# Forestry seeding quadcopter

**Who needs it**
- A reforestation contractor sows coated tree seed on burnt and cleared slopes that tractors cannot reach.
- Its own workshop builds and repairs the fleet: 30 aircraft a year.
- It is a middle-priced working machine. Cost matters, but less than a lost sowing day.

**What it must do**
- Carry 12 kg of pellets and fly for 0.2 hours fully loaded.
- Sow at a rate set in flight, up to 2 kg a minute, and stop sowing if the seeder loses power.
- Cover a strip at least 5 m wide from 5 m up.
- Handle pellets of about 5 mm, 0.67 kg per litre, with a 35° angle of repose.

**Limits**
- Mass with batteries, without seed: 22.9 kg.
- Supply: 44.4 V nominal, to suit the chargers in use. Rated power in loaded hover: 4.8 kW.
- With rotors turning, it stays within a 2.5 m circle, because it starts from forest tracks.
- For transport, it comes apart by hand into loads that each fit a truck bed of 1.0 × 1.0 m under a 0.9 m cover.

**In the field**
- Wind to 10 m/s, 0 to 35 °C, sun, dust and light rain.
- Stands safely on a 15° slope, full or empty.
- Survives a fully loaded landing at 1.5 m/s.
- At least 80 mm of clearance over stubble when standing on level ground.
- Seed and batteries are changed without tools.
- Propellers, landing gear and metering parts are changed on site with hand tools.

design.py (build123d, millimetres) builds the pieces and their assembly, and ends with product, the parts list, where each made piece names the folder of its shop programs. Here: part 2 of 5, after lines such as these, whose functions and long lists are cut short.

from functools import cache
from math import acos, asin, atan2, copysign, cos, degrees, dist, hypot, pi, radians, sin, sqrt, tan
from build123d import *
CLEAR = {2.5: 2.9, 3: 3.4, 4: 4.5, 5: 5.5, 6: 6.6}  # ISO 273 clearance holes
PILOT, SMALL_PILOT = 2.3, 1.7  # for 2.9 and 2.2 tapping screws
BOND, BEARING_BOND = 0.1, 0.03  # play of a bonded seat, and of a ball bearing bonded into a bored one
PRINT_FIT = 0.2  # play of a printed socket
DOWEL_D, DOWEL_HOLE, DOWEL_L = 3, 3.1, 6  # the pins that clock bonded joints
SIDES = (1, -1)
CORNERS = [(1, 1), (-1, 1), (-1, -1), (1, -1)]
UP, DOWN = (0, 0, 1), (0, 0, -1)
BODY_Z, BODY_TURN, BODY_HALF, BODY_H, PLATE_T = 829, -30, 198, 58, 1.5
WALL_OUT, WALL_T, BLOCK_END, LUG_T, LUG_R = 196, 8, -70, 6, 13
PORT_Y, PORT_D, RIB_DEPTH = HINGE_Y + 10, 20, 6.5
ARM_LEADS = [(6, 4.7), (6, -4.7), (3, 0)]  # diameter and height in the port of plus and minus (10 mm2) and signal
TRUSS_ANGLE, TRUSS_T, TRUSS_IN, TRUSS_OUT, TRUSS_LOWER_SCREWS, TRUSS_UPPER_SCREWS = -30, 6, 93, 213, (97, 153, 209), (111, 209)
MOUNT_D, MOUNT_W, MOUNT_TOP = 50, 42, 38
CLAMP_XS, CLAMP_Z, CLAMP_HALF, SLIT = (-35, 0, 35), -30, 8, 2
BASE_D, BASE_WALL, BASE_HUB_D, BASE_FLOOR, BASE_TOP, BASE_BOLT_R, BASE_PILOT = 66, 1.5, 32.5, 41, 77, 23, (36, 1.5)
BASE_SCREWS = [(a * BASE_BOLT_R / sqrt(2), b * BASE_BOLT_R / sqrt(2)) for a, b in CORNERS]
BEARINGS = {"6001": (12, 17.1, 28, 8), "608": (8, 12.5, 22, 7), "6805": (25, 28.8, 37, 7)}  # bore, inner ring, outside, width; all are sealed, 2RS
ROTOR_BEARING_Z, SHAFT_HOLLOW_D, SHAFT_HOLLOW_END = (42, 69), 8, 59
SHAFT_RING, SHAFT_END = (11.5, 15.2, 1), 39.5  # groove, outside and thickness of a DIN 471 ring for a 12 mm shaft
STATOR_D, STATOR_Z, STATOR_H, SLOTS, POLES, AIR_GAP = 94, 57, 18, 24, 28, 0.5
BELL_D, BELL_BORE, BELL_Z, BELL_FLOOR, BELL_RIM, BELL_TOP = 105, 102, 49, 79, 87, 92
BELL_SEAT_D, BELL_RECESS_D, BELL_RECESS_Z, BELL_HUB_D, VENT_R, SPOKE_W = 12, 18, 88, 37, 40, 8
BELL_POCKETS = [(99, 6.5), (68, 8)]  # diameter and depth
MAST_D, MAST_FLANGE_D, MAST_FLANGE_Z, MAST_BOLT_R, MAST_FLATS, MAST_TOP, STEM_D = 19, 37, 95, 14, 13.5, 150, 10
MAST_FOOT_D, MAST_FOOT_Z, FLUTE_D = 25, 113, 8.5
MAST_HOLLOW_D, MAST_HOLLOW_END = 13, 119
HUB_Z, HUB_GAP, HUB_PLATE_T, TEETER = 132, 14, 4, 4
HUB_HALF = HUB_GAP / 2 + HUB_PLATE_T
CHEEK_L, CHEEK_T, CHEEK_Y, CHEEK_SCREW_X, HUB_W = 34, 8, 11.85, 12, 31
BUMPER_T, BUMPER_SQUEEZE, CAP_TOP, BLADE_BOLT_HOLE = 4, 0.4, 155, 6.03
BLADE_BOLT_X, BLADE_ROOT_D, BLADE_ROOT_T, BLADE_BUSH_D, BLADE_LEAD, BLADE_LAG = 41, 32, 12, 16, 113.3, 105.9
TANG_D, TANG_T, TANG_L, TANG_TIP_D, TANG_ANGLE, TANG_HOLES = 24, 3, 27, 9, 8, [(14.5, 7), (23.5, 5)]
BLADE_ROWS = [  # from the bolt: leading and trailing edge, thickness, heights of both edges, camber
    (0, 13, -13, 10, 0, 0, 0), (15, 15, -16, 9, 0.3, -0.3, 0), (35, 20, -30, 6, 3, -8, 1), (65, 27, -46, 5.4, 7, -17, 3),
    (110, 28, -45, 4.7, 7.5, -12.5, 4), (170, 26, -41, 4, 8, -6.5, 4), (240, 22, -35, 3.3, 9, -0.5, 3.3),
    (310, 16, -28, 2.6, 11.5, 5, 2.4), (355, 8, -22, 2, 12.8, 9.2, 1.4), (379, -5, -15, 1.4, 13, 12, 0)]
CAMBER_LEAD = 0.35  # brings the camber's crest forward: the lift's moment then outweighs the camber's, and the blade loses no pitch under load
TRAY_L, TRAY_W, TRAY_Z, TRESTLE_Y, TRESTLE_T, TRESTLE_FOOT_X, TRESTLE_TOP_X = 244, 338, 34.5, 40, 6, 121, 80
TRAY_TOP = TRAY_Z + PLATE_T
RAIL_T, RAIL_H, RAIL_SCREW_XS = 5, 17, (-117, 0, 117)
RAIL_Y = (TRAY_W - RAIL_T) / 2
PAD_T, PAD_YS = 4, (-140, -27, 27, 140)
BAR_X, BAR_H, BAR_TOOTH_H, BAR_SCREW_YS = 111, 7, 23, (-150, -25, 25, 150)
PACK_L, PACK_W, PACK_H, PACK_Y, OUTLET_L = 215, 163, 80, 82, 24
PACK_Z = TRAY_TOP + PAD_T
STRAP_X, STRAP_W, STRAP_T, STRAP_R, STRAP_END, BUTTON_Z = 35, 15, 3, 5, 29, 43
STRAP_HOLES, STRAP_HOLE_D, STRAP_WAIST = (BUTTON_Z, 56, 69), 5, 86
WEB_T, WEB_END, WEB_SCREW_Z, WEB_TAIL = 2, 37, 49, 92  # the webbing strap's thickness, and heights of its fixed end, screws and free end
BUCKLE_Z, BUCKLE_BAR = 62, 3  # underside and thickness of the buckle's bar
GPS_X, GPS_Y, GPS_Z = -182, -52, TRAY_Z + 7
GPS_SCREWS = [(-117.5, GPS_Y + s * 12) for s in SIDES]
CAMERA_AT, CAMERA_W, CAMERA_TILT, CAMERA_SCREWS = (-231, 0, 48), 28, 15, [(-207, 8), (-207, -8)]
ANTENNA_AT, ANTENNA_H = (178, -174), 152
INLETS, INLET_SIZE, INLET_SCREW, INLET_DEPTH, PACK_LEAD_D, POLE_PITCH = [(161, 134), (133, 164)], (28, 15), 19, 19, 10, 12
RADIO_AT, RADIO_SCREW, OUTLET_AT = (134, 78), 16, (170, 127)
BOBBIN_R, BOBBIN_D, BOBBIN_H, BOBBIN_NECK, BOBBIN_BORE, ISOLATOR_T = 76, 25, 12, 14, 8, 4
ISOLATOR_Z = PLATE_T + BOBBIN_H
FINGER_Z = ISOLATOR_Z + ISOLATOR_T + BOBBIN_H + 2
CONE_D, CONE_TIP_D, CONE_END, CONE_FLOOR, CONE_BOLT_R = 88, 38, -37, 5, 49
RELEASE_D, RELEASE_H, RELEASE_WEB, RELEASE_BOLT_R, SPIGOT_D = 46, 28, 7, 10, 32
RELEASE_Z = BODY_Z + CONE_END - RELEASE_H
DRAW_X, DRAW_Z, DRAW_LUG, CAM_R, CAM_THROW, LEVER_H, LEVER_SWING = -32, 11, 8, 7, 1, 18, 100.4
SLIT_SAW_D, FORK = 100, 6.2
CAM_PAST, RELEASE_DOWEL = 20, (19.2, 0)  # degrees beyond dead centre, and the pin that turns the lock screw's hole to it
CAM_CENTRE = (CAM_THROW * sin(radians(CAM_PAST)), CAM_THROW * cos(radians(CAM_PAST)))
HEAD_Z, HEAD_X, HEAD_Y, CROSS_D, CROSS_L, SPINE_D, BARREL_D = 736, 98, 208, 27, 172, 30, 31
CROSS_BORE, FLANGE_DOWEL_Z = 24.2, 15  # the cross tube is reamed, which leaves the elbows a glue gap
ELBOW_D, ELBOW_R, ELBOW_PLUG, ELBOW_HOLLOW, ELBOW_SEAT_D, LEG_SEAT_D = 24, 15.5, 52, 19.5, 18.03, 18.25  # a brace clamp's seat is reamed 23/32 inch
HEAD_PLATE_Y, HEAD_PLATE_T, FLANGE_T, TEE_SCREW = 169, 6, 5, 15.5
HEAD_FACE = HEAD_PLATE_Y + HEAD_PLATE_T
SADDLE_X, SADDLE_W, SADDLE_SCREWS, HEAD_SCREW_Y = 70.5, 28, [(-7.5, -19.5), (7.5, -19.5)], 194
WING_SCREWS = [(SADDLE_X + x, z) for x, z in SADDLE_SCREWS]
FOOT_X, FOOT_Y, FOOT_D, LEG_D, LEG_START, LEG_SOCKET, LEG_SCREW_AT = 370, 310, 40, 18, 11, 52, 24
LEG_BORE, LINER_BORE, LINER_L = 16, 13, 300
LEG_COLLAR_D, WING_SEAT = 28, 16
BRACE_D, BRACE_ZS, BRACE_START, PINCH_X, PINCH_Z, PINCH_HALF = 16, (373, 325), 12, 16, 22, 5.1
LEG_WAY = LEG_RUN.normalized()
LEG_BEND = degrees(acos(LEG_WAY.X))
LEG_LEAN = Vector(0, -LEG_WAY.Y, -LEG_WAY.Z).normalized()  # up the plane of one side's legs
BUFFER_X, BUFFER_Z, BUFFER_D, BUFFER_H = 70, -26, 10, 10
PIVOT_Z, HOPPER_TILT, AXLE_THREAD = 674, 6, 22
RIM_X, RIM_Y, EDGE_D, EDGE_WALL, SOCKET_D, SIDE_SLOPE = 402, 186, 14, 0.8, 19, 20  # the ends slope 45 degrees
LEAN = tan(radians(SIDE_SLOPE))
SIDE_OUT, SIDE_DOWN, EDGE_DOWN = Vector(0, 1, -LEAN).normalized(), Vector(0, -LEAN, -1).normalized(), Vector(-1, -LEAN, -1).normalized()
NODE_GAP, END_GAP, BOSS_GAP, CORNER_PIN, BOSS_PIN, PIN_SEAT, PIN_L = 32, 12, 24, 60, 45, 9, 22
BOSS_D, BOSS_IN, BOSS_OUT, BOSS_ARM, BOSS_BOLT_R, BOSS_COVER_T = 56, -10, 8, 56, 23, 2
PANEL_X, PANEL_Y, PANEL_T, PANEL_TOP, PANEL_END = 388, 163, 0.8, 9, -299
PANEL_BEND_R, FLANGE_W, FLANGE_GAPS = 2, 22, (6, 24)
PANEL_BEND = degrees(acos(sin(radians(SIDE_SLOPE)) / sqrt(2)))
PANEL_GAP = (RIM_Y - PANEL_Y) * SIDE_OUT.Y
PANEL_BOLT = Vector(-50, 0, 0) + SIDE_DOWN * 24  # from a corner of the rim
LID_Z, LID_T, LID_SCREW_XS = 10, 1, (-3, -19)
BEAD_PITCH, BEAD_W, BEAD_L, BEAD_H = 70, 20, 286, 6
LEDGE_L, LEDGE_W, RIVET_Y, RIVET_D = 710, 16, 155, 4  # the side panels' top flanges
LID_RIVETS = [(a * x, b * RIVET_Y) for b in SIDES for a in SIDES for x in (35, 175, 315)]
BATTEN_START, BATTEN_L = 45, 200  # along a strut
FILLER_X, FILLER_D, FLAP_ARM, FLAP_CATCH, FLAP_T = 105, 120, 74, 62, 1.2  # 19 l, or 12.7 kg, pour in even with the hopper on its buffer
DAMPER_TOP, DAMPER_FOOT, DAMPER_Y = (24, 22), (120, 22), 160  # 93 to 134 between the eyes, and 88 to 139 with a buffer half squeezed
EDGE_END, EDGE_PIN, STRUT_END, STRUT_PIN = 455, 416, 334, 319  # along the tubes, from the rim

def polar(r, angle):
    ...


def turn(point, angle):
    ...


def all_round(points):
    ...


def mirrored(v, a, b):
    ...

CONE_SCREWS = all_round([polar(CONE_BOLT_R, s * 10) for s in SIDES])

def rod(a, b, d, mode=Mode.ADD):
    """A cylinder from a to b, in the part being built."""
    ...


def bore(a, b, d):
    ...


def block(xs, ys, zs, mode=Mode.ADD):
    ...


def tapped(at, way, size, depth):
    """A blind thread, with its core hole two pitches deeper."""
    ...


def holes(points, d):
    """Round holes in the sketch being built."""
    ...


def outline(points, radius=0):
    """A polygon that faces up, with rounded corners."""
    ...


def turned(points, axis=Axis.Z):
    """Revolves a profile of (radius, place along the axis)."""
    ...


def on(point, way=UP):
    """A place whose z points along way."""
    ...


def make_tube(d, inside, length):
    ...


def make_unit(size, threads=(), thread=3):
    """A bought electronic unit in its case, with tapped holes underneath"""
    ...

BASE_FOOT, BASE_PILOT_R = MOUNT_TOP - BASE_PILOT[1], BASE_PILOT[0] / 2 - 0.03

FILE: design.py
BASE_OUTSIDE = [(BASE_PILOT_R - 0.4, BASE_FOOT), (BASE_PILOT_R, BASE_FOOT + 0.4), (BASE_PILOT_R, MOUNT_TOP), (27, MOUNT_TOP), (27, BASE_FLOOR - BASE_WALL),
                (BASE_D / 2, BASE_FLOOR - BASE_WALL), (BASE_D / 2, STATOR_Z - 2), (34.5, STATOR_Z - 2), (34.5, STATOR_Z), (BASE_D / 2, STATOR_Z),
                (BASE_D / 2, 74.5), (BASE_D / 2 - 0.5, 75), (BASE_HUB_D / 2, 75), (BASE_HUB_D / 2, BASE_TOP)]
BASE_SEAT_R = 13.995  # 28 M7, for two 6001 bearings; only their outer rings are tight
BASE_INSIDE = [(14.4, BASE_TOP), (BASE_SEAT_R, BASE_TOP - 0.4), (BASE_SEAT_R, ROTOR_BEARING_Z[1]), (12.75, ROTOR_BEARING_Z[1]), (12.75, ROTOR_BEARING_Z[0] + 8),
               (BASE_SEAT_R, ROTOR_BEARING_Z[0] + 8), (BASE_SEAT_R, BASE_FOOT + 0.4), (14.4, BASE_FOOT)]


def base_pockets():
    with BuildSketch() as pockets:
        Circle(BASE_D / 2 - BASE_WALL)
        holes([(0, 0)], BASE_HUB_D)
        for angle in (0, 90):
            Rectangle(BASE_D, BASE_WALL, rotation=angle, mode=Mode.SUBTRACT)
        fillet(pockets.vertices(), 5.2)
    return pockets.sketch


def make_motor_base():
    with BuildPart() as part:
        turned(BASE_OUTSIDE + BASE_INSIDE)
        extrude(Plane.XY.offset(BASE_FLOOR) * base_pockets(), 40, mode=Mode.SUBTRACT)
        for x, y in BASE_SCREWS:
            bore((x, y, MOUNT_TOP), (x, y, BASE_FLOOR), CLEAR[4])
    return part.part


def make_stator():
    """The wound half of the frameless motor"""
    with BuildPart() as part:
        with BuildSketch():
            Circle(STATOR_D / 2)
            holes([(0, 0)], BASE_D + 0.04)
            with PolarLocations(0, SLOTS, 180 / SLOTS):
                add(outline([(36, -2.5), (45, -3.7), (45, -1), (48, -1), (48, 1), (45, 1), (45, 3.7), (36, 2.5)]), mode=Mode.SUBTRACT)
        extrude(amount=STATOR_H)
        with BuildPart(mode=Mode.PRIVATE) as coil:
            with BuildSketch(Plane.YZ.offset(36.5)), Locations((0, STATOR_H / 2)):
                RectangleRounded(8.8, STATOR_H + 8, 3.5)
            extrude(amount=7.5)
        with PolarLocations(0, SLOTS):
            add(coil.part)
    return part.part


def make_magnet_ring():
    """The turning half of the frameless motor"""
    with BuildPart() as part:
        with BuildSketch():
            Circle(BELL_BORE / 2 - 0.03)
            holes([(0, 0)], 98.8)
            with PolarLocations(STATOR_D / 2 + AIR_GAP, POLES):
                Rectangle(2.2, 8.5, align=(Align.MIN, Align.CENTER))
        extrude(amount=STATOR_H + 2)
    return part.part


BELL_OUTSIDE = [(BELL_D / 2 - 0.8, BELL_Z), (BELL_D / 2, BELL_Z + 4), (BELL_D / 2, BELL_RIM - 2.5), (BELL_D / 2 + 0.7, BELL_RIM - 2.5),
                (BELL_D / 2 + 0.7, BELL_RIM), (BELL_HUB_D / 2, BELL_TOP)]
BELL_INSIDE = [(BELL_RECESS_D / 2, BELL_TOP), (BELL_RECESS_D / 2, BELL_RECESS_Z), (BELL_SEAT_D / 2, BELL_RECESS_Z), (BELL_SEAT_D / 2, BELL_FLOOR), (50, BELL_FLOOR),
               (50, STATOR_Z + STATOR_H + 1), (BELL_BORE / 2, STATOR_Z + STATOR_H + 1), (BELL_BORE / 2, BELL_Z + 0.3), (BELL_BORE / 2 + 0.2, BELL_Z)]


def bell_vents():
    """The base's screws and their driver pass through them, so the motor goes on and off shut"""
    with BuildSketch() as vents:
        Circle(VENT_R)
        holes([(0, 0)], BELL_HUB_D)
        for angle in (0, 90):
            Rectangle(BELL_D, SPOKE_W, rotation=angle, mode=Mode.SUBTRACT)
        fillet(vents.vertices(), 3.2)
    return vents.sketch


def make_motor_bell():
    with BuildPart() as part:
        turned(BELL_OUTSIDE + BELL_INSIDE)
        for d, depth in BELL_POCKETS:
            with BuildSketch(Plane.XY.offset(BELL_FLOOR)):
                Circle(d / 2)
                holes([(0, 0)], BELL_HUB_D)
            extrude(amount=depth, mode=Mode.SUBTRACT)
        with BuildSketch(Plane.XY.offset(BELL_FLOOR)):
            add(bell_vents())
            with PolarLocations(MAST_BOLT_R, 4, 45):
                Circle(2)
        extrude(amount=20, mode=Mode.SUBTRACT)
    return part.part


def make_rotor_shaft():
    """Pressed into the bell, it slides through both bearings (12 g6), and so guides the bell before the magnets reach the stator"""
    end, top, journal, seat = SHAFT_END, BELL_RECESS_Z + 2, 5.995, BELL_SEAT_D / 2 + 0.015
    groove, low, high = SHAFT_RING[0] / 2, ROTOR_BEARING_Z[0] - SHAFT_RING[2], ROTOR_BEARING_Z[0] + 0.1
    with BuildPart() as part:
        turned([(0, end), (journal - 0.5, end), (journal, end + 0.5), (journal, low), (groove, low), (groove, high), (journal, high),
                (journal, BELL_FLOOR - 0.5), (seat, BELL_FLOOR), (seat, BELL_RECESS_Z), (8, BELL_RECESS_Z), (8, top), (0, top)])
        bore((0, 0, top), (0, 0, SHAFT_HOLLOW_END), SHAFT_HOLLOW_D)
    return part.part


def make_shaft_ring():
    """Keeps the rotor in its bearings, and can't unscrew"""
    groove, outside, thickness = SHAFT_RING
    with BuildPart() as part:
        with BuildSketch():
            Circle(outside / 2)
            holes([(0, 0)], groove)
            Rectangle(outside, 4, align=(Align.MIN, Align.CENTER), mode=Mode.SUBTRACT)
        extrude(amount=thickness)
    return part.part


def make_wave_spring():
    """Free it is 2.5 high; between bell and upper bearing it preloads both bearings with 30 N"""
    inside, outside, strip, gap = 12.3, 16.5, 0.4, BELL_FLOOR - BASE_TOP
    wave = [(x, gap / 2 + (gap - strip + 0.2) / 2 * cos(4 * pi * x / (inside + outside))) for x in range(-9, 10)]
    with BuildPart() as part:
        with BuildSketch(Plane.XZ):
            with BuildLine():
                lower, upper = Spline([(x, z - strip / 2) for x, z in wave]), Spline([(x, z + strip / 2) for x, z in wave])
                Line(lower @ 0, upper @ 0)
                Line(lower @ 1, upper @ 1)
            make_face()
        extrude(amount=outside, both=True)
        rod((0, 0, -gap), (0, 0, 2 * gap), outside, Mode.INTERSECT)
        Hole(inside / 2)
    return part.part


MAST_OUTSIDE = [(0, BELL_TOP - 1.5), (BELL_RECESS_D / 2 - 0.02, BELL_TOP - 1.5), (BELL_RECESS_D / 2 - 0.02, BELL_TOP), (MAST_FLANGE_D / 2, BELL_TOP),
                (MAST_FLANGE_D / 2, MAST_FLANGE_Z), (MAST_FOOT_D / 2, MAST_FLANGE_Z), (MAST_D / 2, MAST_FOOT_Z), (MAST_D / 2, HUB_Z + 5.5),
                (STEM_D / 2, HUB_Z + 5.5), (STEM_D / 2, MAST_TOP - 0.5), (STEM_D / 2 - 0.5, MAST_TOP), (0, MAST_TOP)]
MAST_SCREWS = all_round([polar(MAST_BOLT_R, 45)])


def make_mast():
    """Its flared foot is fluted for the screws' heads; the teeter pin slides through it."""
    with BuildPart() as part:
        turned(MAST_OUTSIDE)
        for s in SIDES:
            block((-10, 10), (s * MAST_FLATS / 2, s * 12), (HUB_Z - 8, MAST_TOP), Mode.SUBTRACT)
        bore((0, -10, HUB_Z), (0, 10, HUB_Z), 6)
        for x, y in MAST_SCREWS:
            bore((x, y, BELL_TOP), (x, y, MAST_FLANGE_Z), CLEAR[4])
            bore((x, y, MAST_FLANGE_Z), (x, y, MAST_FOOT_Z), FLUTE_D)
        bore((0, 0, 0), (0, 0, MAST_HOLLOW_END), MAST_HOLLOW_D)
        tapped((0, 0, MAST_TOP), DOWN, 4, 9)
    return part.part


def make_hub_plate(centre, screws):
    half = [(-BLADE_BOLT_X, 11), (-18, HUB_W / 2), (18, HUB_W / 2), (BLADE_BOLT_X, 11)]
    with BuildPart() as part:
        with BuildSketch():
            add(outline([*half, *[(x, -y) for x, y in half[::-1]]]))
            with GridLocations(2 * BLADE_BOLT_X, 0, 2, 1):
                Circle(11)
                holes([(0, 0)], BLADE_BOLT_HOLE)
            holes([(0, 0)], centre)
            holes([(a * CHEEK_SCREW_X, b * CHEEK_Y) for a, b in CORNERS], screws)
        extrude(amount=HUB_PLATE_T)
    return part.part


def make_lower_hub_plate():
    """The edge of its middle hole meets the mast at the end of the teeter."""
    return make_hub_plate(20.6, 3)


def make_upper_hub_plate():
    return make_hub_plate(13, CLEAR[3])


def make_hub_cheek():
    with BuildPart() as part:
        with BuildSketch():
            RectangleRounded(CHEEK_L, CHEEK_T, 3)
            holes([(s * CHEEK_SCREW_X, 0) for s in SIDES], CLEAR[3])
        extrude(amount=HUB_GAP / 2, both=True)
        bore((0, -CHEEK_T, 0), (0, CHEEK_T, 0), 8)
    return part.part


def make_teeter_bumper():
    return make_tube(26, STEM_D + 0.2, BUMPER_T)


def make_hub_cap():
    low = HUB_Z + HUB_HALF + BUMPER_T - BUMPER_SQUEEZE
    with BuildPart() as part:
        turned([(STEM_D / 2 + 0.05, low), (14, low), (14, low + 3.5), (6, CAP_TOP), (CLEAR[4] / 2, CAP_TOP), (CLEAR[4] / 2, MAST_TOP), (STEM_D / 2 + 0.05, MAST_TOP)])
    return part.part


def make_root_washer():
    return make_tube(22, 6.3, (HUB_GAP - BLADE_ROOT_T) / 2)


@cache
def make_root_bush():
    """It turns on the bolt's shoulder. The blade is moulded round it, and through the holes of its tang"""
    with BuildPart() as part:
        with BuildSketch():
            Circle(TANG_D / 2)
            with Locations((TANG_L, 0)):
                Circle(TANG_TIP_D / 2)
            flank = degrees(acos((TANG_D - TANG_TIP_D) / (2 * TANG_L)))
            (x0, y0), (x1, y1) = polar(TANG_D / 2, flank), polar(TANG_TIP_D / 2, flank)
            add(outline([(x0, y0), (TANG_L + x1, y1), (TANG_L + x1, -y1), (x0, -y0)]))
            for x, d in TANG_HOLES:
                holes([(x, 0)], d)
        extrude(amount=TANG_T / 2, both=True)
        Cylinder(BLADE_BUSH_D / 2, BLADE_ROOT_T)
        Hole(BLADE_BOLT_HOLE / 2)
    return part.part


def aerofoil(x, lead, trail, thick, z_lead, z_trail, camber):
    """A cambered NACA four-digit section with a land of 0.8 at its trailing edge."""
    points = []
    for k in range(-10, 11):
        u = 1 - cos(k * pi / 20)
        half = 5 * (thick - 0.24) * (0.2969 * sqrt(u) - 0.126 * u - 0.3516 * u**2 + 0.2843 * u**3 - 0.1036 * u**4) + 0.4 * u
        arch = 4 * camber * u * (1 - u) * (1 + CAMBER_LEAD * (0.5 - u))
        points.append(Vector(x, lead + (trail - lead) * u, z_lead + (z_trail - z_lead) * u + arch + copysign(half, k)))
    return Face(Wire([Edge.make_spline(points, parameters=list(range(21))), Edge.make_line(points[-1], points[0])]))


def blade_form():
    r, h = BLADE_ROOT_D / 2, BLADE_ROOT_T / 2
    with BuildPart() as form:
        loft([aerofoil(*row) for row in BLADE_ROWS])
        turned([(0, -h), (r - 0.1, -h), (r, 0), (r - 0.1, h), (0, h)])  # drafted from the parting
    return form.part


def make_propeller_blade():
    """A pull of 3 kN makes 18 MPa in eye and neck, less the share that the bush's tang takes."""
    with BuildPart() as part:
        add(blade_form())
        add(Rot(0, 0, TANG_ANGLE) * make_root_bush(), mode=Mode.SUBTRACT)
        Hole(BLADE_BUSH_D / 4)
    return part.part


def make_clockwise_propeller_blade():
    with BuildPart() as part:
        add(make_propeller_blade())
        mirror(about=Plane.XZ, mode=Mode.REPLACE)
    return part.part


# ---------------------------------------------------------------- battery deck


def make_trestle():
    half = [(96, 27.5), (114, 7), (114, 0), (128, 0), (128, 3), (124, 11), (119, 11), (101, TRAY_Z)]
    with BuildPart() as part:
        extrude(outline([*half, *[(-x, z) for x, z in half[::-1]]], 1), TRESTLE_T)
        for s in SIDES:
            bore((s * TRESTLE_FOOT_X, 0, TRESTLE_T / 2), (s * TRESTLE_FOOT_X, 12, TRESTLE_T / 2), 3)
            bore((s * TRESTLE_TOP_X, 20, TRESTLE_T / 2), (s * TRESTLE_TOP_X, TRAY_Z, TRESTLE_T / 2), 3)
    return part.part


def make_tray():
    with BuildPart() as part:
        with BuildSketch():
            RectangleRounded(TRAY_L, TRAY_W + 4, 3)
            with GridLocations(54, 180, 4, 2):
                RectangleRounded(46, 78, 8, mode=Mode.SUBTRACT)
            with GridLocations(54, 312, 4, 2):
                RectangleRounded(46, 12, 5, mode=Mode.SUBTRACT)
            with GridLocations(54, 0, 4, 1):
                RectangleRounded(46, 32, 8, mode=Mode.SUBTRACT)
            holes([(s * BAR_X, y) for y in BAR_SCREW_YS for s in SIDES], CLEAR[3])
            holes([(a * TRESTLE_TOP_X, b * TRESTLE_Y) for a, b in CORNERS] + GPS_SCREWS, CLEAR[3])
            holes([(x, s * RAIL_Y) for x in RAIL_SCREW_XS for s in SIDES], CLEAR[3])
            with GridLocations(2 * STRAP_X, TRAY_W + 4, 2, 2):
                Rectangle(STRAP_W + 3, 4.4, mode=Mode.SUBTRACT)
        extrude(amount=PLATE_T)
    return part.part


def make_tray_girder():
    """A lattice girder, solid at its screws and buttons."""
    low, high = 2.5, RAIL_H - 2.5
    with BuildPart() as part:
        with BuildSketch():
            Rectangle(TRAY_L, RAIL_H, align=(Align.CENTER, Align.MIN))
            for s in SIDES:
                for x, base, tip in ((17, high, low), (52, high, low), (68, low, high), (84, high, low), (100, low, high)):
                    add(outline([(s * x - 12, base), (s * x + 12, base), (s * x, tip)], 0.8), mode=Mode.SUBTRACT)
                holes([(s * STRAP_X, BUTTON_Z - TRAY_TOP)], 4)
            holes([(0, WEB_SCREW_Z - TRAY_TOP)], 4)
        extrude(amount=RAIL_T)
        for x in RAIL_SCREW_XS:
            tapped((x, 0, RAIL_T / 2), (0, 1, 0), 3, 8)
    return part.part


def make_tray_bar():
    """Stiffens the tray where it overhangs the trestles; its teeth stand 19 above the pads and stop the packs fore and aft"""
    with BuildPart() as part:
        with BuildSketch():
            Rectangle(2 * BAR_SCREW_YS[-1], BAR_H, align=(Align.CENTER, Align.MIN))
            for y in BAR_SCREW_YS:
                add(outline([(y - 6, 0), (y + 6, 0), (y + 2.5, BAR_TOOTH_H), (y - 2.5, BAR_TOOTH_H)], 1.5))
        extrude(amount=RAIL_T)
        for y in BAR_SCREW_YS:
            tapped((y, 0, RAIL_T / 2), (0, 1, 0), 3, 8)
    return part.part


def make_strap_stud():
    neck, r = STRAP_T + 0.2, STRAP_HOLE_D / 2
    with BuildPart() as part:
        turned([(0, -4.8), (1.7, -4.8), (2.015, -4.3), (2.015, 0), (r, 0), (r, neck), (5, neck), (5, neck + 0.8), (2.5, neck + 2), (0, neck + 2)])
    return part.part


def make_buckle():
    """A cam buckle, drawn shut and as one; it stands on the tray's edge, so it can't turn on its screw"""
    back, bar = TRAY_W / 2, TRAY_W / 2 + WEB_T
    cam = bar + BUCKLE_BAR + WEB_T
    with BuildPart() as part:
        block((-8.5, 8.5), (back, bar), (TRAY_TOP, 52))
        block((-10.5, 10.5), (back, bar), (50, BUCKLE_Z - 4))
        for s in SIDES:
            block((s * 8, s * 10.5), (back, cam + 4), (50, BUCKLE_Z + 8))
        block((-10.5, 10.5), (bar, bar + BUCKLE_BAR), (BUCKLE_Z, BUCKLE_Z + 4))
        block((-10.5, 10.5), (cam, cam + 4), (BUCKLE_Z, BUCKLE_Z + 14))
        bore((0, back, WEB_SCREW_Z), (0, bar, WEB_SCREW_Z), CLEAR[4])
    return part.part


def make_pack_pad():
    with BuildPart() as part:
        with BuildSketch():
            RectangleRounded(200, 18, 3)
        extrude(amount=PAD_T)
    return part.part


def strap_cuts():
    """The holes, waist and round tip of a strap's end; y is the height above the body."""
    with BuildSketch() as cuts:
        with Locations((0, STRAP_END)):
            Rectangle(STRAP_W + 2, 10)
            RectangleRounded(STRAP_W, 20, 5, align=(Align.CENTER, Align.MIN), mode=Mode.SUBTRACT)
        with Locations(*[(0, z) for z in STRAP_HOLES]):
            Circle(STRAP_HOLE_D / 2)
        with Locations((0, STRAP_WAIST)), GridLocations(40, 0, 2, 1):
            Circle(16)
    return cuts.sketch


def make_strap():
    """Drawn at its free length; in use both ends are pulled to their third hole, a stretch of 10 %"""
    top = PACK_Z + PACK_H
    with BuildPart() as part:
        with BuildSketch(Plane.YZ):
            for grow, mode in ((STRAP_T, Mode.ADD), (0, Mode.SUBTRACT)):
                RectangleRounded(TRAY_W + 2 * grow, 2 * (top + grow), STRAP_R + grow, mode=mode)
            with Locations((0, STRAP_END)):
                Rectangle(2 * TRAY_W, 2 * top, align=(Align.CENTER, Align.MIN), mode=Mode.INTERSECT)
        extrude(amount=STRAP_W / 2, both=True)
        extrude(Plane.XZ * strap_cuts(), TRAY_W, both=True, mode=Mode.SUBTRACT)
    return part.part


def make_webbing_strap():
    """Inelastic, and screwed down at one end; the other goes through the packs' loops, round the buckle's bar and back up"""
    top, half, inner, low = PACK_Z + PACK_H, STRAP_W / 2, TRAY_W / 2, BUCKLE_Z - WEB_T
    outer = inner + 2 * WEB_T + BUCKLE_BAR
    with BuildPart() as part:
        with BuildSketch(Plane.YZ):
            for grow, mode in ((WEB_T, Mode.ADD), (0, Mode.SUBTRACT)):
                RectangleRounded(TRAY_W + 2 * grow, 2 * (top + grow), STRAP_R + grow, mode=mode)
            with Locations((0, WEB_END)):
                Rectangle(2 * TRAY_W, 2 * top, align=(Align.CENTER, Align.MIN), mode=Mode.INTERSECT)
        extrude(amount=half, both=True)
        block((-STRAP_W, STRAP_W), (inner - 1, inner + WEB_T + 1), (0, low), Mode.SUBTRACT)
        block((-half, half), (inner, outer), (low, BUCKLE_Z))
        block((-half, half), (outer - WEB_T, outer), (low, WEB_TAIL))
        bore((0, -inner, WEB_SCREW_Z), (0, -inner - WEB_T, WEB_SCREW_Z), CLEAR[4])
    return part.part


def make_pack():
    """A 12-cell smart pack: ribbed end cap, sunk side panels, lead outlet and carrying loop."""
    with BuildPart() as part:
        Box(PACK_L, PACK_W, PACK_H, align=(Align.CENTER, Align.CENTER, Align.MIN))
        fillet(part.edges(), 3)
        for s in SIDES:
            with BuildSketch(Plane.XZ.offset(s * PACK_W / 2)), Locations((-12, PACK_H / 2)):
                RectangleRounded(164, PACK_H - 18, 4)
            extrude(amount=1.5, both=True, mode=Mode.SUBTRACT)
        with BuildSketch(Plane.YZ.offset(-PACK_L / 2)), Locations((0, PACK_H / 2)), GridLocations(38, 25, 4, 3):
            Rectangle(34, 21)
        extrude(amount=4, mode=Mode.SUBTRACT)
        with BuildSketch(Plane.YZ.offset(PACK_L / 2)), Locations((0, 30)):
            RectangleRounded(110, 20, 4)
        extrude(amount=OUTLET_L)
        with BuildSketch(Plane.XZ):
            with Locations((4, PACK_H - 24)):
                Circle(40)
                Circle(38, mode=Mode.SUBTRACT)
        extrude(amount=10, both=True)
    return part.part


def make_grommet(d, wall, hole=7):
    r, lip = hole / 2, hole / 2 + 1.3
    with BuildPart() as part:
        turned([(d / 2, -1.5), (lip, -1.5), (lip, 0), (r, 0), (r, wall), (lip, wall), (lip, wall + 1.5), (d / 2, wall + 1.5)])
    return part.part


def make_hinge_grommet():
    """Slit, it is laid round a boom's three leads once their lugs have passed the hinge block's port"""
    with BuildPart() as part:
        r = PORT_D / 2
        turned([(0, -2), (r + 2, -2), (r + 2, 0), (r + 0.3, 0), (r + 0.3, WALL_T - 1), (r - 0.3, WALL_T), (r - 1.3, WALL_T), (r - 2, 5), (0, 5)], Axis.X)
        for d, z in ARM_LEADS:
            bore((-2, 0, z), (5, 0, z), d)
    return part.part


def make_inlet():
    """The flanged half of an anti-spark connector; its leads leave it sideways under the plate."""
    with BuildPart() as part:
        with BuildSketch():
            RectangleRounded(2 * INLET_SCREW + 8, INLET_SIZE[1] + 4, 4)
            holes([(s * INLET_SCREW, 0) for s in SIDES], 3)
        extrude(amount=4)
        with BuildSketch(Plane.XY.offset(-INLET_DEPTH)):
            Rectangle(*INLET_SIZE)
        extrude(amount=INLET_DEPTH + 8)
        block((-12, 12), (-6, 6), (0, 8), Mode.SUBTRACT)
    return part.part


def make_pack_plug():
    with BuildPart() as part:
        block((-12, 12), (-6.01, 6.01), (0, 8))
        with BuildSketch(Plane.XY.offset(8)):
            RectangleRounded(*INLET_SIZE, 3)
        extrude(amount=10)
    return part.part


def make_gps_bracket():
    with BuildPart() as part:
        with BuildSketch(Plane.XY.offset(TRAY_Z)):
            add(outline([(-108, GPS_Y - 19), (-108, GPS_Y + 19), (GPS_X, GPS_Y + 12), (GPS_X, GPS_Y - 12)], 3))
            holes(GPS_SCREWS, 4)  # for M3 heat-set inserts
        extrude(amount=-5)
        with Locations((GPS_X + 8, GPS_Y, TRAY_Z - 5)):
            Cone(15, 19, GPS_Z - TRAY_Z + 5, align=(Align.CENTER, Align.CENTER, Align.MIN))
    return part.part


def make_gps():
    with BuildPart() as part:
        turned([(0, 0), (30, 0), (33, 3), (33, 11), (30, 13), (14, 16), (0, 16)])
        rod((0, -30, 7), (0, -34, 7), 7)  # status lamp
    return part.part


def make_camera_bracket():
    x, _, z = CAMERA_AT
    with BuildPart() as part:
        extrude(Plane.XZ * outline([(-200, 0), (-200, 58), (-208, 63), (x - 6, z + 5), (x - 6, z - 6), (-215, 30), (-215, 0)], 2), CAMERA_W / 2 + 3, both=True)
        block((-250, -204), (-CAMERA_W / 2, CAMERA_W / 2), (12, 70), Mode.SUBTRACT)
        bore((x, -20, z), (x, 20, z), CLEAR[2.5])
        bore((-210, 0, 26), (-195, 0, 26), 12)
        for a, b in CAMERA_SCREWS:
            bore((a, b, 0), (a, b, 10), PILOT)
    return part.part


def make_camera():
    with BuildPart() as part:
        Box(20, CAMERA_W, 28)
        fillet(part.edges().filter_by(Axis.Y), 2)
        block((-20, -8), (-CAMERA_W / 2, CAMERA_W / 2), (12, 14))
        rod((-10, 0, 0), (-21, 0, 0), 15)
        for s in SIDES:
            bore((0, s * CAMERA_W / 2, 0), (0, s * 7, 0), 2.5)
    return part.part


def make_antenna():
    with BuildPart() as part:
        turned([(0, -8), (3, -8), (3, 0), (6, 0), (6, 44), (5, 48), (4, ANTENNA_H), (0, ANTENNA_H)])
        fillet(part.edges().sort_by(Axis.Z)[-1], 3)
    return part.part


def make_radio():
    """It hangs under the tail, with its dipole lying fore and aft."""
    with BuildPart() as part:
        add(make_unit((28, 46, 32), [(0, s * RADIO_SCREW) for s in SIDES]))
        rod((-38, 0, 27), (44, 0, 27), 4)
    return part.part


def make_outlet():
    """A panel socket with an M12 x 1 bush."""
    with BuildPart() as part:
        turned([(0, -8), (6, -8), (6, 0), (11, 0), (11, 4), (9.5, 4), (9.5, 22), (4, 22), (4, 14), (0, 14)])
    return part.part


def make_box_inlet():
    with BuildPart() as part:
        turned([(0, -9), (5, -9), (5, 0), (6.5, 0), (6.5, 7), (4, 7), (4, -1), (0, -1)])
    return part.part


def make_seeder_plug():
    with BuildPart() as part:
        turned([(0, -8), (4, -8), (4, 0), (6, 0), (6, 14), (4, 19), (0, 19)])
    return part.part


# ---------------------------------------------------------------- payload mount


def make_bobbin():
    """One half of a captive mount: a pair grips each arm of the isolator plate, and is only ever pressed, in flight and on the ground."""
    bore_r, neck, high = BOBBIN_BORE / 2, BOBBIN_NECK / 2, BOBBIN_H + 0.3
    with BuildPart() as part:
        turned([(bore_r, 0.2 - ISOLATOR_T / 2), (neck, 0.2 - ISOLATOR_T / 2), (neck, 0), (BOBBIN_D / 2, 0), (BOBBIN_D / 2, high), (bore_r, high)])
    return part.part


def make_isolator_post():
    """Bolted between the lower plate and a truss's finger, through both rubbers"""
    top = FINGER_Z - PLATE_T
    with BuildPart() as part:
        turned([(2.1, 0), (BOBBIN_BORE / 2 - 0.4, 0), (BOBBIN_BORE / 2, 0.4), (BOBBIN_BORE / 2, top - 2), (12, top - 2), (12, top), (2.1, top)])
    return part.part


def make_isolator_plate():
    with BuildPart() as part:
        with BuildSketch() as plan:
            Circle(CONE_BOLT_R + 4)
            for angle in (0, 90):
                SlotCenterToCenter(2 * BOBBIN_R, BOBBIN_D + 1, rotation=angle)
            fillet([v for v in plan.vertices() if hypot(v.X, v.Y) < BOBBIN_R], 10)
            holes([(0, 0)], CONE_D - 5)
            holes(all_round([(BOBBIN_R, 0)]), BOBBIN_NECK)
            holes(CONE_SCREWS, CLEAR[4])
        extrude(amount=ISOLATOR_T)
    return part.part


def make_cone_lid():
    """Shuts the slotted cone off from the body"""
    return make_tube(CONE_D + 1, 0, 0.8)


def make_cone_seal():
    """A lip that shuts the gap between the lower plate and the cone"""
    return make_tube(CONE_D + 18, CONE_D - 0.4, 1)


CONE_OUTSIDE = [(0, CONE_END), (CONE_TIP_D / 2, CONE_END), (CONE_TIP_D / 2, CONE_END + 6), (CONE_D / 2, -1), (CONE_D / 2, ISOLATOR_Z - 6),
                (CONE_BOLT_R + 5, ISOLATOR_Z - 6), (CONE_BOLT_R + 5, ISOLATOR_Z)]
CONE_INSIDE = [(CONE_D / 2 - 2.5, ISOLATOR_Z), (CONE_D / 2 - 2.5, 0), (16, CONE_END + 6.5), (16, CONE_END + CONE_FLOOR), (0, CONE_END + CONE_FLOOR)]
RELEASE_SCREWS = [polar(RELEASE_BOLT_R, angle) for angle in (-90, 0, 90)]
CONE_THREADS = [turn(at, BODY_TURN + TRUSS_ANGLE) for at in CONE_SCREWS]


def cone_slots():
    with BuildSketch() as slots, PolarLocations(32, 10):
        SlotOverall(15, 11)
    return slots.sketch


def make_mount_cone():
    with BuildPart() as part:
        turned(CONE_OUTSIDE + CONE_INSIDE)
        with BuildSketch(Plane.XY.offset(CONE_END)):
            add(cone_slots())
            with Locations(*RELEASE_SCREWS):
                Circle(CLEAR[4] / 2)
        extrude(amount=-CONE_END, mode=Mode.SUBTRACT)
        for x, y in CONE_THREADS:
            bore((x, y, 0), (x, y, ISOLATOR_Z), 4)
    return part.part

def make_release_collar():
    """The slit socket of the quick release."""
    with BuildPart() as part:
        with BuildSketch() as plan:
            Circle(RELEASE_D / 2)
            Rectangle(7 - DRAW_X, 2 * DRAW_LUG, align=(Align.MAX, Align.CENTER))
            fillet(plan.vertices().filter_by_position(Axis.X, -25, -15), 3.2)
        extrude(amount=RELEASE_H - RELEASE_WEB)
        rod((0, 0, 0), (0, 0, RELEASE_H), CONE_TIP_D)
        bore((0, 0, 0), (0, 0, RELEASE_H - RELEASE_WEB - 1), SPIGOT_D)
        bore(*[(-SLIT_SAW_D / 2, s * SLIT / 2, RELEASE_H / 2) for s in SIDES], SLIT_SAW_D)
        bore((DRAW_X, -20, DRAW_Z), (DRAW_X, 20, DRAW_Z), CLEAR[5])
        bore((0, 0, DRAW_Z), (0, 30, DRAW_Z), 5)  # for the lock screw
        bore((*RELEASE_DOWEL, 0), (*RELEASE_DOWEL, 5), DOWEL_D + 0.2)
        for x, y in RELEASE_SCREWS:
            bore((x, y, 10), (x, y, RELEASE_H), 4)
    return part.part


def make_release_lever():
    """Shut, its cam has gone past dead centre, so the bolt's pull keeps its flank on the collar's lug."""
    half, flank = LEVER_H / 2, CAM_R + CAM_CENTRE[1]
    with BuildPart() as part:
        with BuildSketch(Plane.XZ):
            with BuildLine():
                Polyline((-10, -half), (0, -half), (0, half), (-10, half))
                RadiusArc((-10, half), (-97, -44), -190)
                Line((-97, -44), (-93, -49))
                RadiusArc((-93, -49), (-10, -half), 240)
            make_face()
        extrude(amount=flank, dir=(0, 1, 0))
        with BuildSketch():
            with Locations(CAM_CENTRE):
                Circle(CAM_R)
                Rectangle(10 + CAM_CENTRE[0], 2 * CAM_R, align=(Align.MAX, Align.CENTER))
        extrude(amount=half, both=True)
        block((-8, 8), (-10, 10), (-FORK / 2, FORK / 2), Mode.SUBTRACT)
        Hole(2.49)
    return part.part


# ---------------------------------------------------------------- head frame and legs

SPIGOT_Z = RELEASE_Z - HEAD_Z
SPIGOT_OUTSIDE = [(20, -20), (22, -18), (22, SPIGOT_Z), (SPIGOT_D / 2 - 0.02, SPIGOT_Z), (SPIGOT_D / 2 - 0.02, SPIGOT_Z + 18), (SPIGOT_D / 2 - 1, SPIGOT_Z + 19)]
SPIGOT_INSIDE = [(13, SPIGOT_Z + 19), (13, SPIGOT_Z - 9), (17.5, SPIGOT_Z - 9), (17.5, -20)]


def make_spigot():
    with BuildPart() as part:
        turned(SPIGOT_OUTSIDE + SPIGOT_INSIDE)
        bore((0, -30, 0), (0, 30, 0), SPINE_D + BOND)
        bore((0, 0, SPIGOT_Z + DRAW_Z), (0, 30, SPIGOT_Z + DRAW_Z), CLEAR[5])  # for the lock screw
        bore((*RELEASE_DOWEL, SPIGOT_Z), (*RELEASE_DOWEL, SPIGOT_Z - DOWEL_L), DOWEL_D - 0.02)
        bore((-30, 0, 0), (30, 0, 0), DOWEL_HOLE)
    return part.part


def make_spine_tube():
    half = HEAD_PLATE_Y - 2
    with BuildPart() as part:
        rod((0, -half, 0), (0, half, 0), SPINE_D)
        bore((0, -half, 0), (0, half, 0), SPINE_D - 4)
        for y in (FLANGE_DOWEL_Z - HEAD_PLATE_Y, 0, HEAD_PLATE_Y - FLANGE_DOWEL_Z):
            bore((-SPINE_D, y, 0), (SPINE_D, y, 0), DOWEL_HOLE)
    return part.part


def make_cross_tube():
    ends = [(s * CROSS_L / 2, 0, 0) for s in SIDES]
    with BuildPart() as part:
        rod(*ends, CROSS_D)
        bore(*ends, CROSS_BORE)
        for x in (-SADDLE_X, SADDLE_X):
            bore(*[Vector(x, 0, 0) + LEG_LEAN * s * CROSS_D for s in SIDES], DOWEL_HOLE)
    return part.part


SPINE_FLANGE_OUTSIDE = [(27, 0), (27, FLANGE_T), (17, FLANGE_T), (17, 26)]
SPINE_FLANGE_INSIDE = [(SPINE_D / 2 + 0.5, 26), ((SPINE_D + BOND) / 2, 25.5), ((SPINE_D + BOND) / 2, 2), (12, 2), (12, 0)]


def make_spine_flange():
    """Ends the tube that joins both head plates"""
    with BuildPart() as part:
        turned(SPINE_FLANGE_OUTSIDE + SPINE_FLANGE_INSIDE)
        with GridLocations(2 * TEE_SCREW, 2 * TEE_SCREW, 2, 2):
            Hole(2)
        bore((0, 0, FLANGE_DOWEL_Z), (SPINE_D, 0, FLANGE_DOWEL_Z), DOWEL_HOLE)
    return part.part


def make_head_plate():
    """An arch over two wings, and a slotted neck down to the hopper's pivot; y from the cross tube."""
    drop = PIVOT_Z - HEAD_Z
    half = [(13, drop), (13, -24), (85, -24), (85, 6), (46, 9)]
    with BuildPart() as part:
        with BuildSketch() as face:
            add(outline([*half, *[(-x, y) for x, y in half[::-1]]]))
            fillet([v for v in face.vertices() if abs(v.X) < 20 and v.Y > drop], 18)
            fillet([v for v in face.vertices() if abs(v.X) > 80], 3)
            with BuildLine():
                ThreePointArc((46, 9), (0, 34), (-46, 9))
                Line((-46, 9), (46, 9))
            make_face()
            with Locations((0, drop)):
                Circle(17.5)
            holes([(0, drop)], AXLE_THREAD)
            with Locations((0, -34)):
                SlotOverall(18, 8, rotation=90, mode=Mode.SUBTRACT)
            holes([(0, 0), (42, -7), (-42, -7)], 20)
            holes([(a * TEE_SCREW, b * TEE_SCREW) for a, b in CORNERS], CLEAR[4])
            holes([(s * x, y) for x, y in WING_SCREWS for s in SIDES], 4)
            holes([DAMPER_TOP], 3)
        extrude(amount=HEAD_PLATE_T)
    return part.part


def make_tee():
    """Holds the middle of a cross tube to its head plate."""
    back, seat = HEAD_FACE - HEAD_Y, HEAD_SCREW_Y - HEAD_Y
    with BuildPart() as part:
        with BuildSketch(Plane.XZ.offset(-back)):
            RectangleRounded(43, 43, 4)
        extrude(amount=back + 6)
        rod((-30, 0, 0), (30, 0, 0), BARREL_D)
        for x in (-30, -2, 26):
            rod((x, 0, 0), (x + 4, 0, 0), BARREL_D + 2)
        bore((-30, 0, 0), (30, 0, 0), CROSS_D + PRINT_FIT)
        for a, b in CORNERS:
            bore((a * TEE_SCREW, back, b * TEE_SCREW), (a * TEE_SCREW, seat, b * TEE_SCREW), CLEAR[4])
            bore((a * TEE_SCREW, seat, b * TEE_SCREW), (a * TEE_SCREW, 20, b * TEE_SCREW), 7.4)
            block((a * TEE_SCREW - 4, a * TEE_SCREW + 4), (-9, 9), (b * 5, b * 20), Mode.SUBTRACT)
    return part.part


def elbow_path():
    """The elbow's centreline, about the point where the axes of cross tube and leg meet."""
    with BuildLine() as path:
        FilletPolyline((-ELBOW_PLUG, 0), (0, 0), polar(LEG_SOCKET, -LEG_BEND), radius=ELBOW_R)
    return path.wire()


SOCKET_WAY, SOCKET_OUT = Vector(polar(1, -LEG_BEND)), Vector(polar(1, 90 - LEG_BEND))


def make_elbow():
    """Plugs into the cross tube and takes the leg. A loaded landing at 1.5 m/s puts 165 N m on it, or 215 MPa."""
    screw = SOCKET_WAY * LEG_SCREW_AT
    with BuildPart() as part:
        with BuildSketch(Plane.YZ.offset(-ELBOW_PLUG)):
            Circle(ELBOW_D / 2)
        sweep(path=elbow_path())
        bore((-ELBOW_PLUG, 0, 0), (-LEG_START, 0, 0), ELBOW_HOLLOW)
        bore(SOCKET_WAY * LEG_START, SOCKET_WAY * LEG_SOCKET, ELBOW_SEAT_D)
        with Locations(on(SOCKET_WAY * LEG_SOCKET, SOCKET_WAY)):
            Cone(ELBOW_SEAT_D / 2 - 1, ELBOW_SEAT_D / 2 + 1, 2, align=(Align.CENTER, Align.CENTER, Align.MAX), mode=Mode.SUBTRACT)
        bore(*[(SADDLE_X - HEAD_X, s * ELBOW_D, 0) for s in SIDES], DOWEL_HOLE)
        bore(screw, screw + SOCKET_OUT * ELBOW_D, 3)
    return part.part


def make_saddle():
    """Rings the cross tube's end, holds it to the head plate and carries a buffer."""
    back, seat = HEAD_FACE - HEAD_Y, HEAD_SCREW_Y - HEAD_Y
    with BuildPart() as part:
        with BuildSketch(Plane.YZ):
            Circle(BARREL_D / 2)
            add(outline([(back, BUFFER_Z), (seat, BUFFER_Z), (seat, -12), (0, -12), (0, 6), (back, 2)]))
            holes([(0, 0)], CROSS_D + PRINT_FIT)
        extrude(amount=SADDLE_W / 2, both=True)
        for x, z in SADDLE_SCREWS:
            bore((x, back, z), (x, seat, z), CLEAR[4])
        bore(*[LEG_LEAN * s * BARREL_D for s in SIDES], DOWEL_HOLE)
    return part.part


def make_leg(d=LEG_D, inside=LEG_BORE, length=None):
    """The wing screw's tip stands in its hole."""
    z = LEG_SCREW_AT - LEG_START
    with BuildPart() as part:
        add(make_tube(d, inside, length or LEG_L))
        bore((0, 0, z), (LEG_D, 0, z), 3.6)
    return part.part


def make_leg_liner():
    """Doubles the leg's strength in its socket and below it: a loaded landing at 1.5 m/s makes 400 MPa there"""
    return make_leg(LEG_BORE - BOND, LINER_BORE, LINER_L)


def make_leg_collar():
    """Rings the elbow's socket, and gives the wing screw a flat seat."""
    with BuildPart() as part:
        with BuildSketch():
            Circle(LEG_COLLAR_D / 2)
            RectangleRounded(2 * WING_SEAT, 10, 1)
            holes([(0, 0)], ELBOW_D + PRINT_FIT)
        extrude(amount=7, both=True)
        bore((0, 0, 0), (WING_SEAT, 0, 0), CLEAR[3])
    return part.part


def make_brace_clamp():
    """z runs up the leg, and the brace leaves towards +x; a screw draws the slit top shut."""
    way = Vector(sqrt(1 - LEG_WAY.Y**2), 0, LEG_WAY.Y)
    with BuildPart() as part:
        turned([(0, -28), (11, -28), (12.5, -20), (12.5, 20), (11, 28), (0, 28)])
        rod((0, 0, 0), way * 38, BRACE_D + 5)
        block((0, PINCH_X + 5), (-PINCH_HALF, PINCH_HALF), (PINCH_Z - 6, 28))
        block((0, 30), (-0.7, 0.7), (PINCH_Z - 8, 28), Mode.SUBTRACT)
        bore((PINCH_X, -PINCH_HALF, PINCH_Z), (PINCH_X, PINCH_HALF, PINCH_Z), CLEAR[3])
        bore((0, 0, -28), (0, 0, 28), LEG_SEAT_D)
        bore(way * BRACE_START, way * 38, BRACE_D + PRINT_FIT)
    return part.part


def make_foot():
    with BuildPart() as part:
        Sphere(FOOT_D / 2)
        turned([(0, 10), (15, 10), (11, 26), (11, 48), (0, 48)])
        bore((0, 0, 0), (0, 0, 48), LEG_D - 0.6)
    return part.part


def damper_eye():
    rod((0, 0, -3), (0, 0, 3), 10)
    rod((0, 0, 0), (0, 0, HEAD_PLATE_Y - DAMPER_Y - 0.1), 6.5)
    bore((0, 0, -3), (0, 0, 10), 4.5)


def make_damper_sleeve():
    """The screw draws it down, and the damper's eye turns on it"""
    return make_tube(4.42, 3.1, HEAD_PLATE_Y - DAMPER_Y + 3.1)


def make_damper_body():
    with BuildPart() as part:
        turned([(0, 3), (2.8, 3), (2.8, 7), (6, 9), (6, 77), (1.55, 77), (1.55, 7), (0, 7)], Axis.X)
        damper_eye()
    return part.part


def make_damper_rod():
    with BuildPart() as part:
        turned([(0, -3), (2.8, -3), (2.8, -7), (1.5, -7), (1.5, -77), (0, -77)], Axis.X)
        damper_eye()
    return part.part


# ---------------------------------------------------------------- hopper


def make_edge_tube(length, pins=()):
    """A tube of the hopper's frame, along z, with cross holes along x."""
    with BuildPart() as part:
        add(make_tube(EDGE_D, EDGE_D - 2 * EDGE_WALL, length))
        for z in pins:
            bore((-EDGE_D, 0, z), (EDGE_D, 0, z), 3.1)
    return part.part


def make_rim_tube():
    return make_edge_tube(RIM_X - NODE_GAP - BOSS_GAP, (BOSS_PIN - BOSS_GAP, RIM_X - CORNER_PIN - BOSS_GAP))


def make_end_tube():
    return make_edge_tube(2 * (RIM_Y - END_GAP))


def make_corner_tube():
    return make_edge_tube(EDGE_END - NODE_GAP, (CORNER_PIN - NODE_GAP, EDGE_PIN - NODE_GAP))


def make_strut():
    return make_edge_tube(STRUT_END - NODE_GAP, (BOSS_PIN - NODE_GAP, STRUT_PIN - NODE_GAP))


def pin_boss(at, out=SIDE_OUT):
    rod(at + out * (PIN_SEAT - PIN_L), at + out * (PIN_SEAT + 1), 8)


def pin_hole(at, out=SIDE_OUT):
    """For a tapping screw across a socket and its tube."""
    bore(at, at + out * PIN_SEAT, 3.2)
    bore(at + out * PIN_SEAT, at + out * (PIN_SEAT + 9), 6)
    bore(at, at + out * (PIN_SEAT - PIN_L), PILOT)


CORNER_PINS = [Vector(-CORNER_PIN, 0, 0), EDGE_DOWN * CORNER_PIN]
BOSS_WAYS = [Vector(1, 0, 0), Vector(-1, 0, 0), SIDE_DOWN]


def make_hopper_corner():
    """Three sockets, a gusset with a stand-off for the panels, and a pad for the lid."""
    sockets = [(Vector(-1, 0, 0), NODE_GAP, 80), (Vector(0, -1, 0), END_GAP, 42), (EDGE_DOWN, NODE_GAP, 84)]
    with BuildPart() as part:
        Sphere(SOCKET_D / 2 + 0.3)
        for (way, _, length), slim in zip(sockets, (0, 0.2, 0.4)):
            rod((0, 0, 0), way * length, SOCKET_D - slim)
        extrude(Plane((0, 0, 0), (1, 0, 0), SIDE_OUT) * outline([(-4, 0), (-64, 0), (-57, 54), (-52, 55)]), 4, both=True)
        rod(PANEL_BOLT, PANEL_BOLT - SIDE_OUT * PANEL_GAP, 10)
        block((-26, 4), (-5, 5), (0, LID_Z))
        for at in CORNER_PINS:
            pin_boss(at)
        for way, start, length in sockets:
            bore(way * start, way * (length + 5), EDGE_D + PRINT_FIT)
        for at in CORNER_PINS:
            pin_hole(at)
        bore(PANEL_BOLT + SIDE_OUT * 4, PANEL_BOLT - SIDE_OUT * PANEL_GAP, CLEAR[3])
        for x in LID_SCREW_XS:
            bore((x, 0, 0), (x, 0, LID_Z), PILOT)
    return part.part


def make_mirrored_hopper_corner():
    with BuildPart() as part:
        add(make_hopper_corner())
        mirror(about=Plane.YZ, mode=Mode.REPLACE)
    return part.part


BOSS_SCREWS = [polar(BOSS_BOLT_R, angle) for angle in (90, 210, 330)]


def make_pivot_boss():
    *_, seat, width = BEARINGS["6805"]
    with BuildPart() as part:
        rod((0, BOSS_IN, 0), (0, BOSS_OUT, 0), BOSS_D)
        for way in BOSS_WAYS:
            rod(way * BOSS_GAP, way * BOSS_ARM, SOCKET_D)
            pin_boss(way * BOSS_PIN)
        for way, start in zip(BOSS_WAYS, (BOSS_GAP, BOSS_GAP, NODE_GAP)):
            bore(way * start, way * BOSS_ARM, EDGE_D + PRINT_FIT)
            pin_hole(way * BOSS_PIN)
        bore((0, BOSS_OUT, 0), (0, BOSS_OUT + 5, 0), BOSS_D + 0.6)
        bore((0, BOSS_IN, 0), (0, BOSS_OUT, 0), seat - 5)
        bore((0, BOSS_OUT - width, 0), (0, BOSS_OUT, 0), seat + BEARING_BOND)
        for x, z in BOSS_SCREWS:
            bore((x, BOSS_OUT, z), (x, BOSS_OUT - 10, z), PILOT)
    return part.part


def make_boss_cover():
    with BuildPart() as part:
        with BuildSketch():
            Circle(BOSS_D / 2)
            holes([(0, 0)], 32)
            holes(BOSS_SCREWS, CLEAR[3])
        extrude(amount=BOSS_COVER_T)
    return part.part


AXLE_JOURNAL = RIM_Y + BOSS_OUT - HEAD_FACE
AXLE_TOP, AXLE_KEY, AXLE_R = AXLE_JOURNAL + 2.5, 14, 12.49  # 25 g6, so that it screws in through its 6805 bearing
AXLE_OUTSIDE = [(10.3, -7), (AXLE_THREAD / 2, -6.3), (AXLE_THREAD / 2, -1.6), (10.3, -1.6), (10.3, 0), (12.1, 0), (AXLE_R, 0.4), (AXLE_R, AXLE_JOURNAL),
                (14.3, AXLE_JOURNAL), (14.3, AXLE_TOP)]
AXLE_INSIDE = [(10.5, AXLE_TOP), (10.5, 4), (AXLE_KEY / 2, 4), (AXLE_KEY / 2, -7)]


def make_pivot_axle():
    """Screws into the head plate with M22 x 1, by a 14 mm key."""
    with BuildPart() as part:
        turned(AXLE_OUTSIDE + AXLE_INSIDE)
        with BuildSketch():
            RegularPolygon(AXLE_KEY / 2 + 0.05, 6, major_radius=False)
        extrude(amount=7, both=True, mode=Mode.SUBTRACT)
    return part.part


def make_friction_washer():
    """The axle leaves it 0.5 of end play: only the strut's inward pull presses the boss on it, so it damps in step with the fill"""
    return make_tube(38, 25.4, 0.5)


def make_damper_lug():
    face, z = HEAD_PLATE_Y - RIM_Y, DAMPER_FOOT[1]
    with BuildPart() as part:
        with BuildSketch(Plane.YZ):
            Circle(10.5)
            add(outline([(-9, 0), (face, 14), (face, z + 5), (face + 12, z + 5), (6, 6)], 2))
            holes([(0, 0)], EDGE_D + PRINT_FIT)
        extrude(amount=7, both=True)
        bore((0, face, z), (0, face + 16, z), PILOT)
    return part.part


SIDE_PANEL = Plane((0, PANEL_Y, 0), (1, 0, 0), -SIDE_OUT)  # outer faces, with z into the hopper and y up the slope
END_PANEL = Plane((PANEL_X, 0, 0), (0, -1, 0), (-1, 0, 1))
PANEL_HOLE = Vector(RIM_X, RIM_Y, 0) + PANEL_BOLT - SIDE_OUT * PANEL_GAP
LEDGE_BEND = 90 + SIDE_SLOPE
LEDGE_START = LID_Z / SIDE_OUT.Y - (PANEL_BEND_R + PANEL_T) * tan(radians(LEDGE_BEND / 2))


def flange_section(angle, width):
    r = PANEL_BEND_R + PANEL_T
    with BuildSketch() as section:
        with BuildLine():
            outer, inner = CenterArc((0, r), r, -90, angle), CenterArc((0, r), PANEL_BEND_R, -90, angle)
            Polyline(outer @ 1, outer @ 1 + (outer % 1) * width, inner @ 1 + (inner % 1) * width, inner @ 1)
            Line(outer @ 0, inner @ 0)
        make_face()
    return section.sketch


def side_panel_face():
    half = [(PANEL_X + z, z / SIDE_OUT.Y) for z in (PANEL_END, PANEL_TOP)]
    hole = SIDE_PANEL.to_local_coords(PANEL_HOLE)
    with BuildSketch() as face:
        add(outline([*half, *[(-x, y) for x, y in half[::-1]]], 3))
        holes([(s * hole.X, hole.Y) for s in SIDES], 4)
        with Locations((0, LEDGE_START)):
            Rectangle(LEDGE_L + 4, 10, align=(Align.CENTER, Align.MIN), mode=Mode.SUBTRACT)
    return face.sketch


def make_side_panel():
    """Its top edge turns in as a ledge, to which the cover is riveted, so that the cover ties both panels together."""
    with BuildPart() as part:
        extrude(side_panel_face(), PANEL_T)
        extrude(Plane((-LEDGE_L / 2, LEDGE_START, 0), (0, 1, 0), (1, 0, 0)) * flange_section(LEDGE_BEND, LEDGE_W), LEDGE_L, dir=(1, 0, 0))
        for x, y in LID_RIVETS[:6]:
            bore(*[SIDE_PANEL.to_local_coords(Vector(x, y, LID_Z + s * 2)) for s in SIDES], RIVET_D)
    return part.part


def make_panel_batten():
    """Lies behind a strut, and lets it bear the middle of a side panel; z along the strut"""
    with BuildPart() as part:
        with BuildSketch():
            half = [(-PANEL_GAP, 5), (1.2 - PANEL_GAP, 5), (1.2 - PANEL_GAP, 0.9), (-9.4, 0.9), (-7.3, 3), (0, 3)]
            add(outline([*half, *[(x, -y) for x, y in half[::-1]]]))
            holes([(0, 0)], EDGE_D + BOND)
        extrude(amount=BATTEN_L)
    return part.part


def end_panel_edge():
    """Both ends of the line where the end panel's right bend starts, and the way square out of it."""
    low, high = (Vector(PANEL_Y - PANEL_T / SIDE_OUT.Y + LEAN * z, z * sqrt(2)) for z in (PANEL_END, PANEL_TOP))
    out = (high - low).normalized().cross(Vector(UP))
    setback = Vector((PANEL_BEND_R + PANEL_T) * tan(radians(PANEL_BEND / 2)) / out.X, 0)
    return low - setback, high - setback, out


def make_end_panel():
    """Its two flanges lie inside the side panels."""
    low, high, out = end_panel_edge()
    along = (high - low).normalized()
    with BuildPart() as part:
        extrude(outline([(0, low.Y), (low.X, low.Y), (high.X, high.Y), (0, high.Y)]), PANEL_T)
        extrude(Plane(low + along * FLANGE_GAPS[0], out, -along) * flange_section(PANEL_BEND, FLANGE_W), (high - low).length - sum(FLANGE_GAPS), dir=along)
        bore(*[END_PANEL.to_local_coords(mirrored(PANEL_HOLE - SIDE_OUT * depth, 1, -1)) for depth in (0, 3)], 4)
        mirror(about=Plane.YZ)
    return part.part


BEAD_XS = [x for x in range(-5 * BEAD_PITCH, 6 * BEAD_PITCH, BEAD_PITCH) if abs(x - FILLER_X) > FILLER_D / 2]
LID_SCREWS = [(a * (RIM_X + x), b * RIM_Y) for a, b in CORNERS for x in LID_SCREW_XS]
FLAP_PIVOT, FLAP_STUD = (FILLER_X + FLAP_ARM, 0), (FILLER_X + FLAP_ARM + FLAP_CATCH, 0)


def cover_outline():
    with BuildSketch() as plan:
        RectangleRounded(2 * RIM_X + 16, 2 * RIM_Y + 14, 6)
        with GridLocations(0, 2 * (HEAD_PLATE_Y - 2) + 60, 1, 2):
            RectangleRounded(290, 60, 10, mode=Mode.SUBTRACT)
        holes([(FILLER_X, 0)], FILLER_D)
    return plan.sketch


def cover_beads(skin):
    """The troughs under the cover's upper face, or with a skin their outsides."""
    with BuildPart() as beads:
        with BuildSketch(), Locations(*[(x, 0) for x in BEAD_XS]):
            SlotOverall(BEAD_L + 2 * skin * sqrt(2), BEAD_W + 2 * skin * sqrt(2), rotation=90)
        extrude(amount=-BEAD_H - skin, taper=45)
    return beads.part


def make_hopper_cover():
    """Its cross beads span from panel to panel: the rotors' wash bows it 3 mm; z from its upper face."""
    with BuildPart() as part:
        extrude(cover_outline(), -LID_T)
        add(cover_beads(LID_T))
        add(cover_beads(0), mode=Mode.SUBTRACT)
        for points, d in ((LID_SCREWS, CLEAR[3]), ([FLAP_PIVOT], CLEAR[4]), ([*LID_RIVETS, FLAP_STUD], RIVET_D)):
            with Locations(*points):
                Hole(d / 2)
    return part.part


def make_push_rivet(grip):
    r = RIVET_D / 2
    with BuildPart() as part:
        turned([(0, -grip - 3), (1.2, -grip - 3), (r + 0.5, -grip), (r, -grip), (r, 0), (4, 0), (3.8, 0.6), (2, 1.4), (0, 1.4)])
    return part.part


def make_filler_flap():
    """Swings aside on one screw; shut, its springy tail has snapped over a rivet's head"""
    with BuildPart() as part:
        with BuildSketch():
            with Locations((FLAP_ARM, 0)):
                Circle(FILLER_D / 2 + 6)
            SlotCenterToCenter(2 * FLAP_CATCH, 24)
            holes([(0, 0)], 4.3)
            holes([(-FLAP_CATCH, 0)], 8.2)
        extrude(amount=FLAP_T)
    return part.part
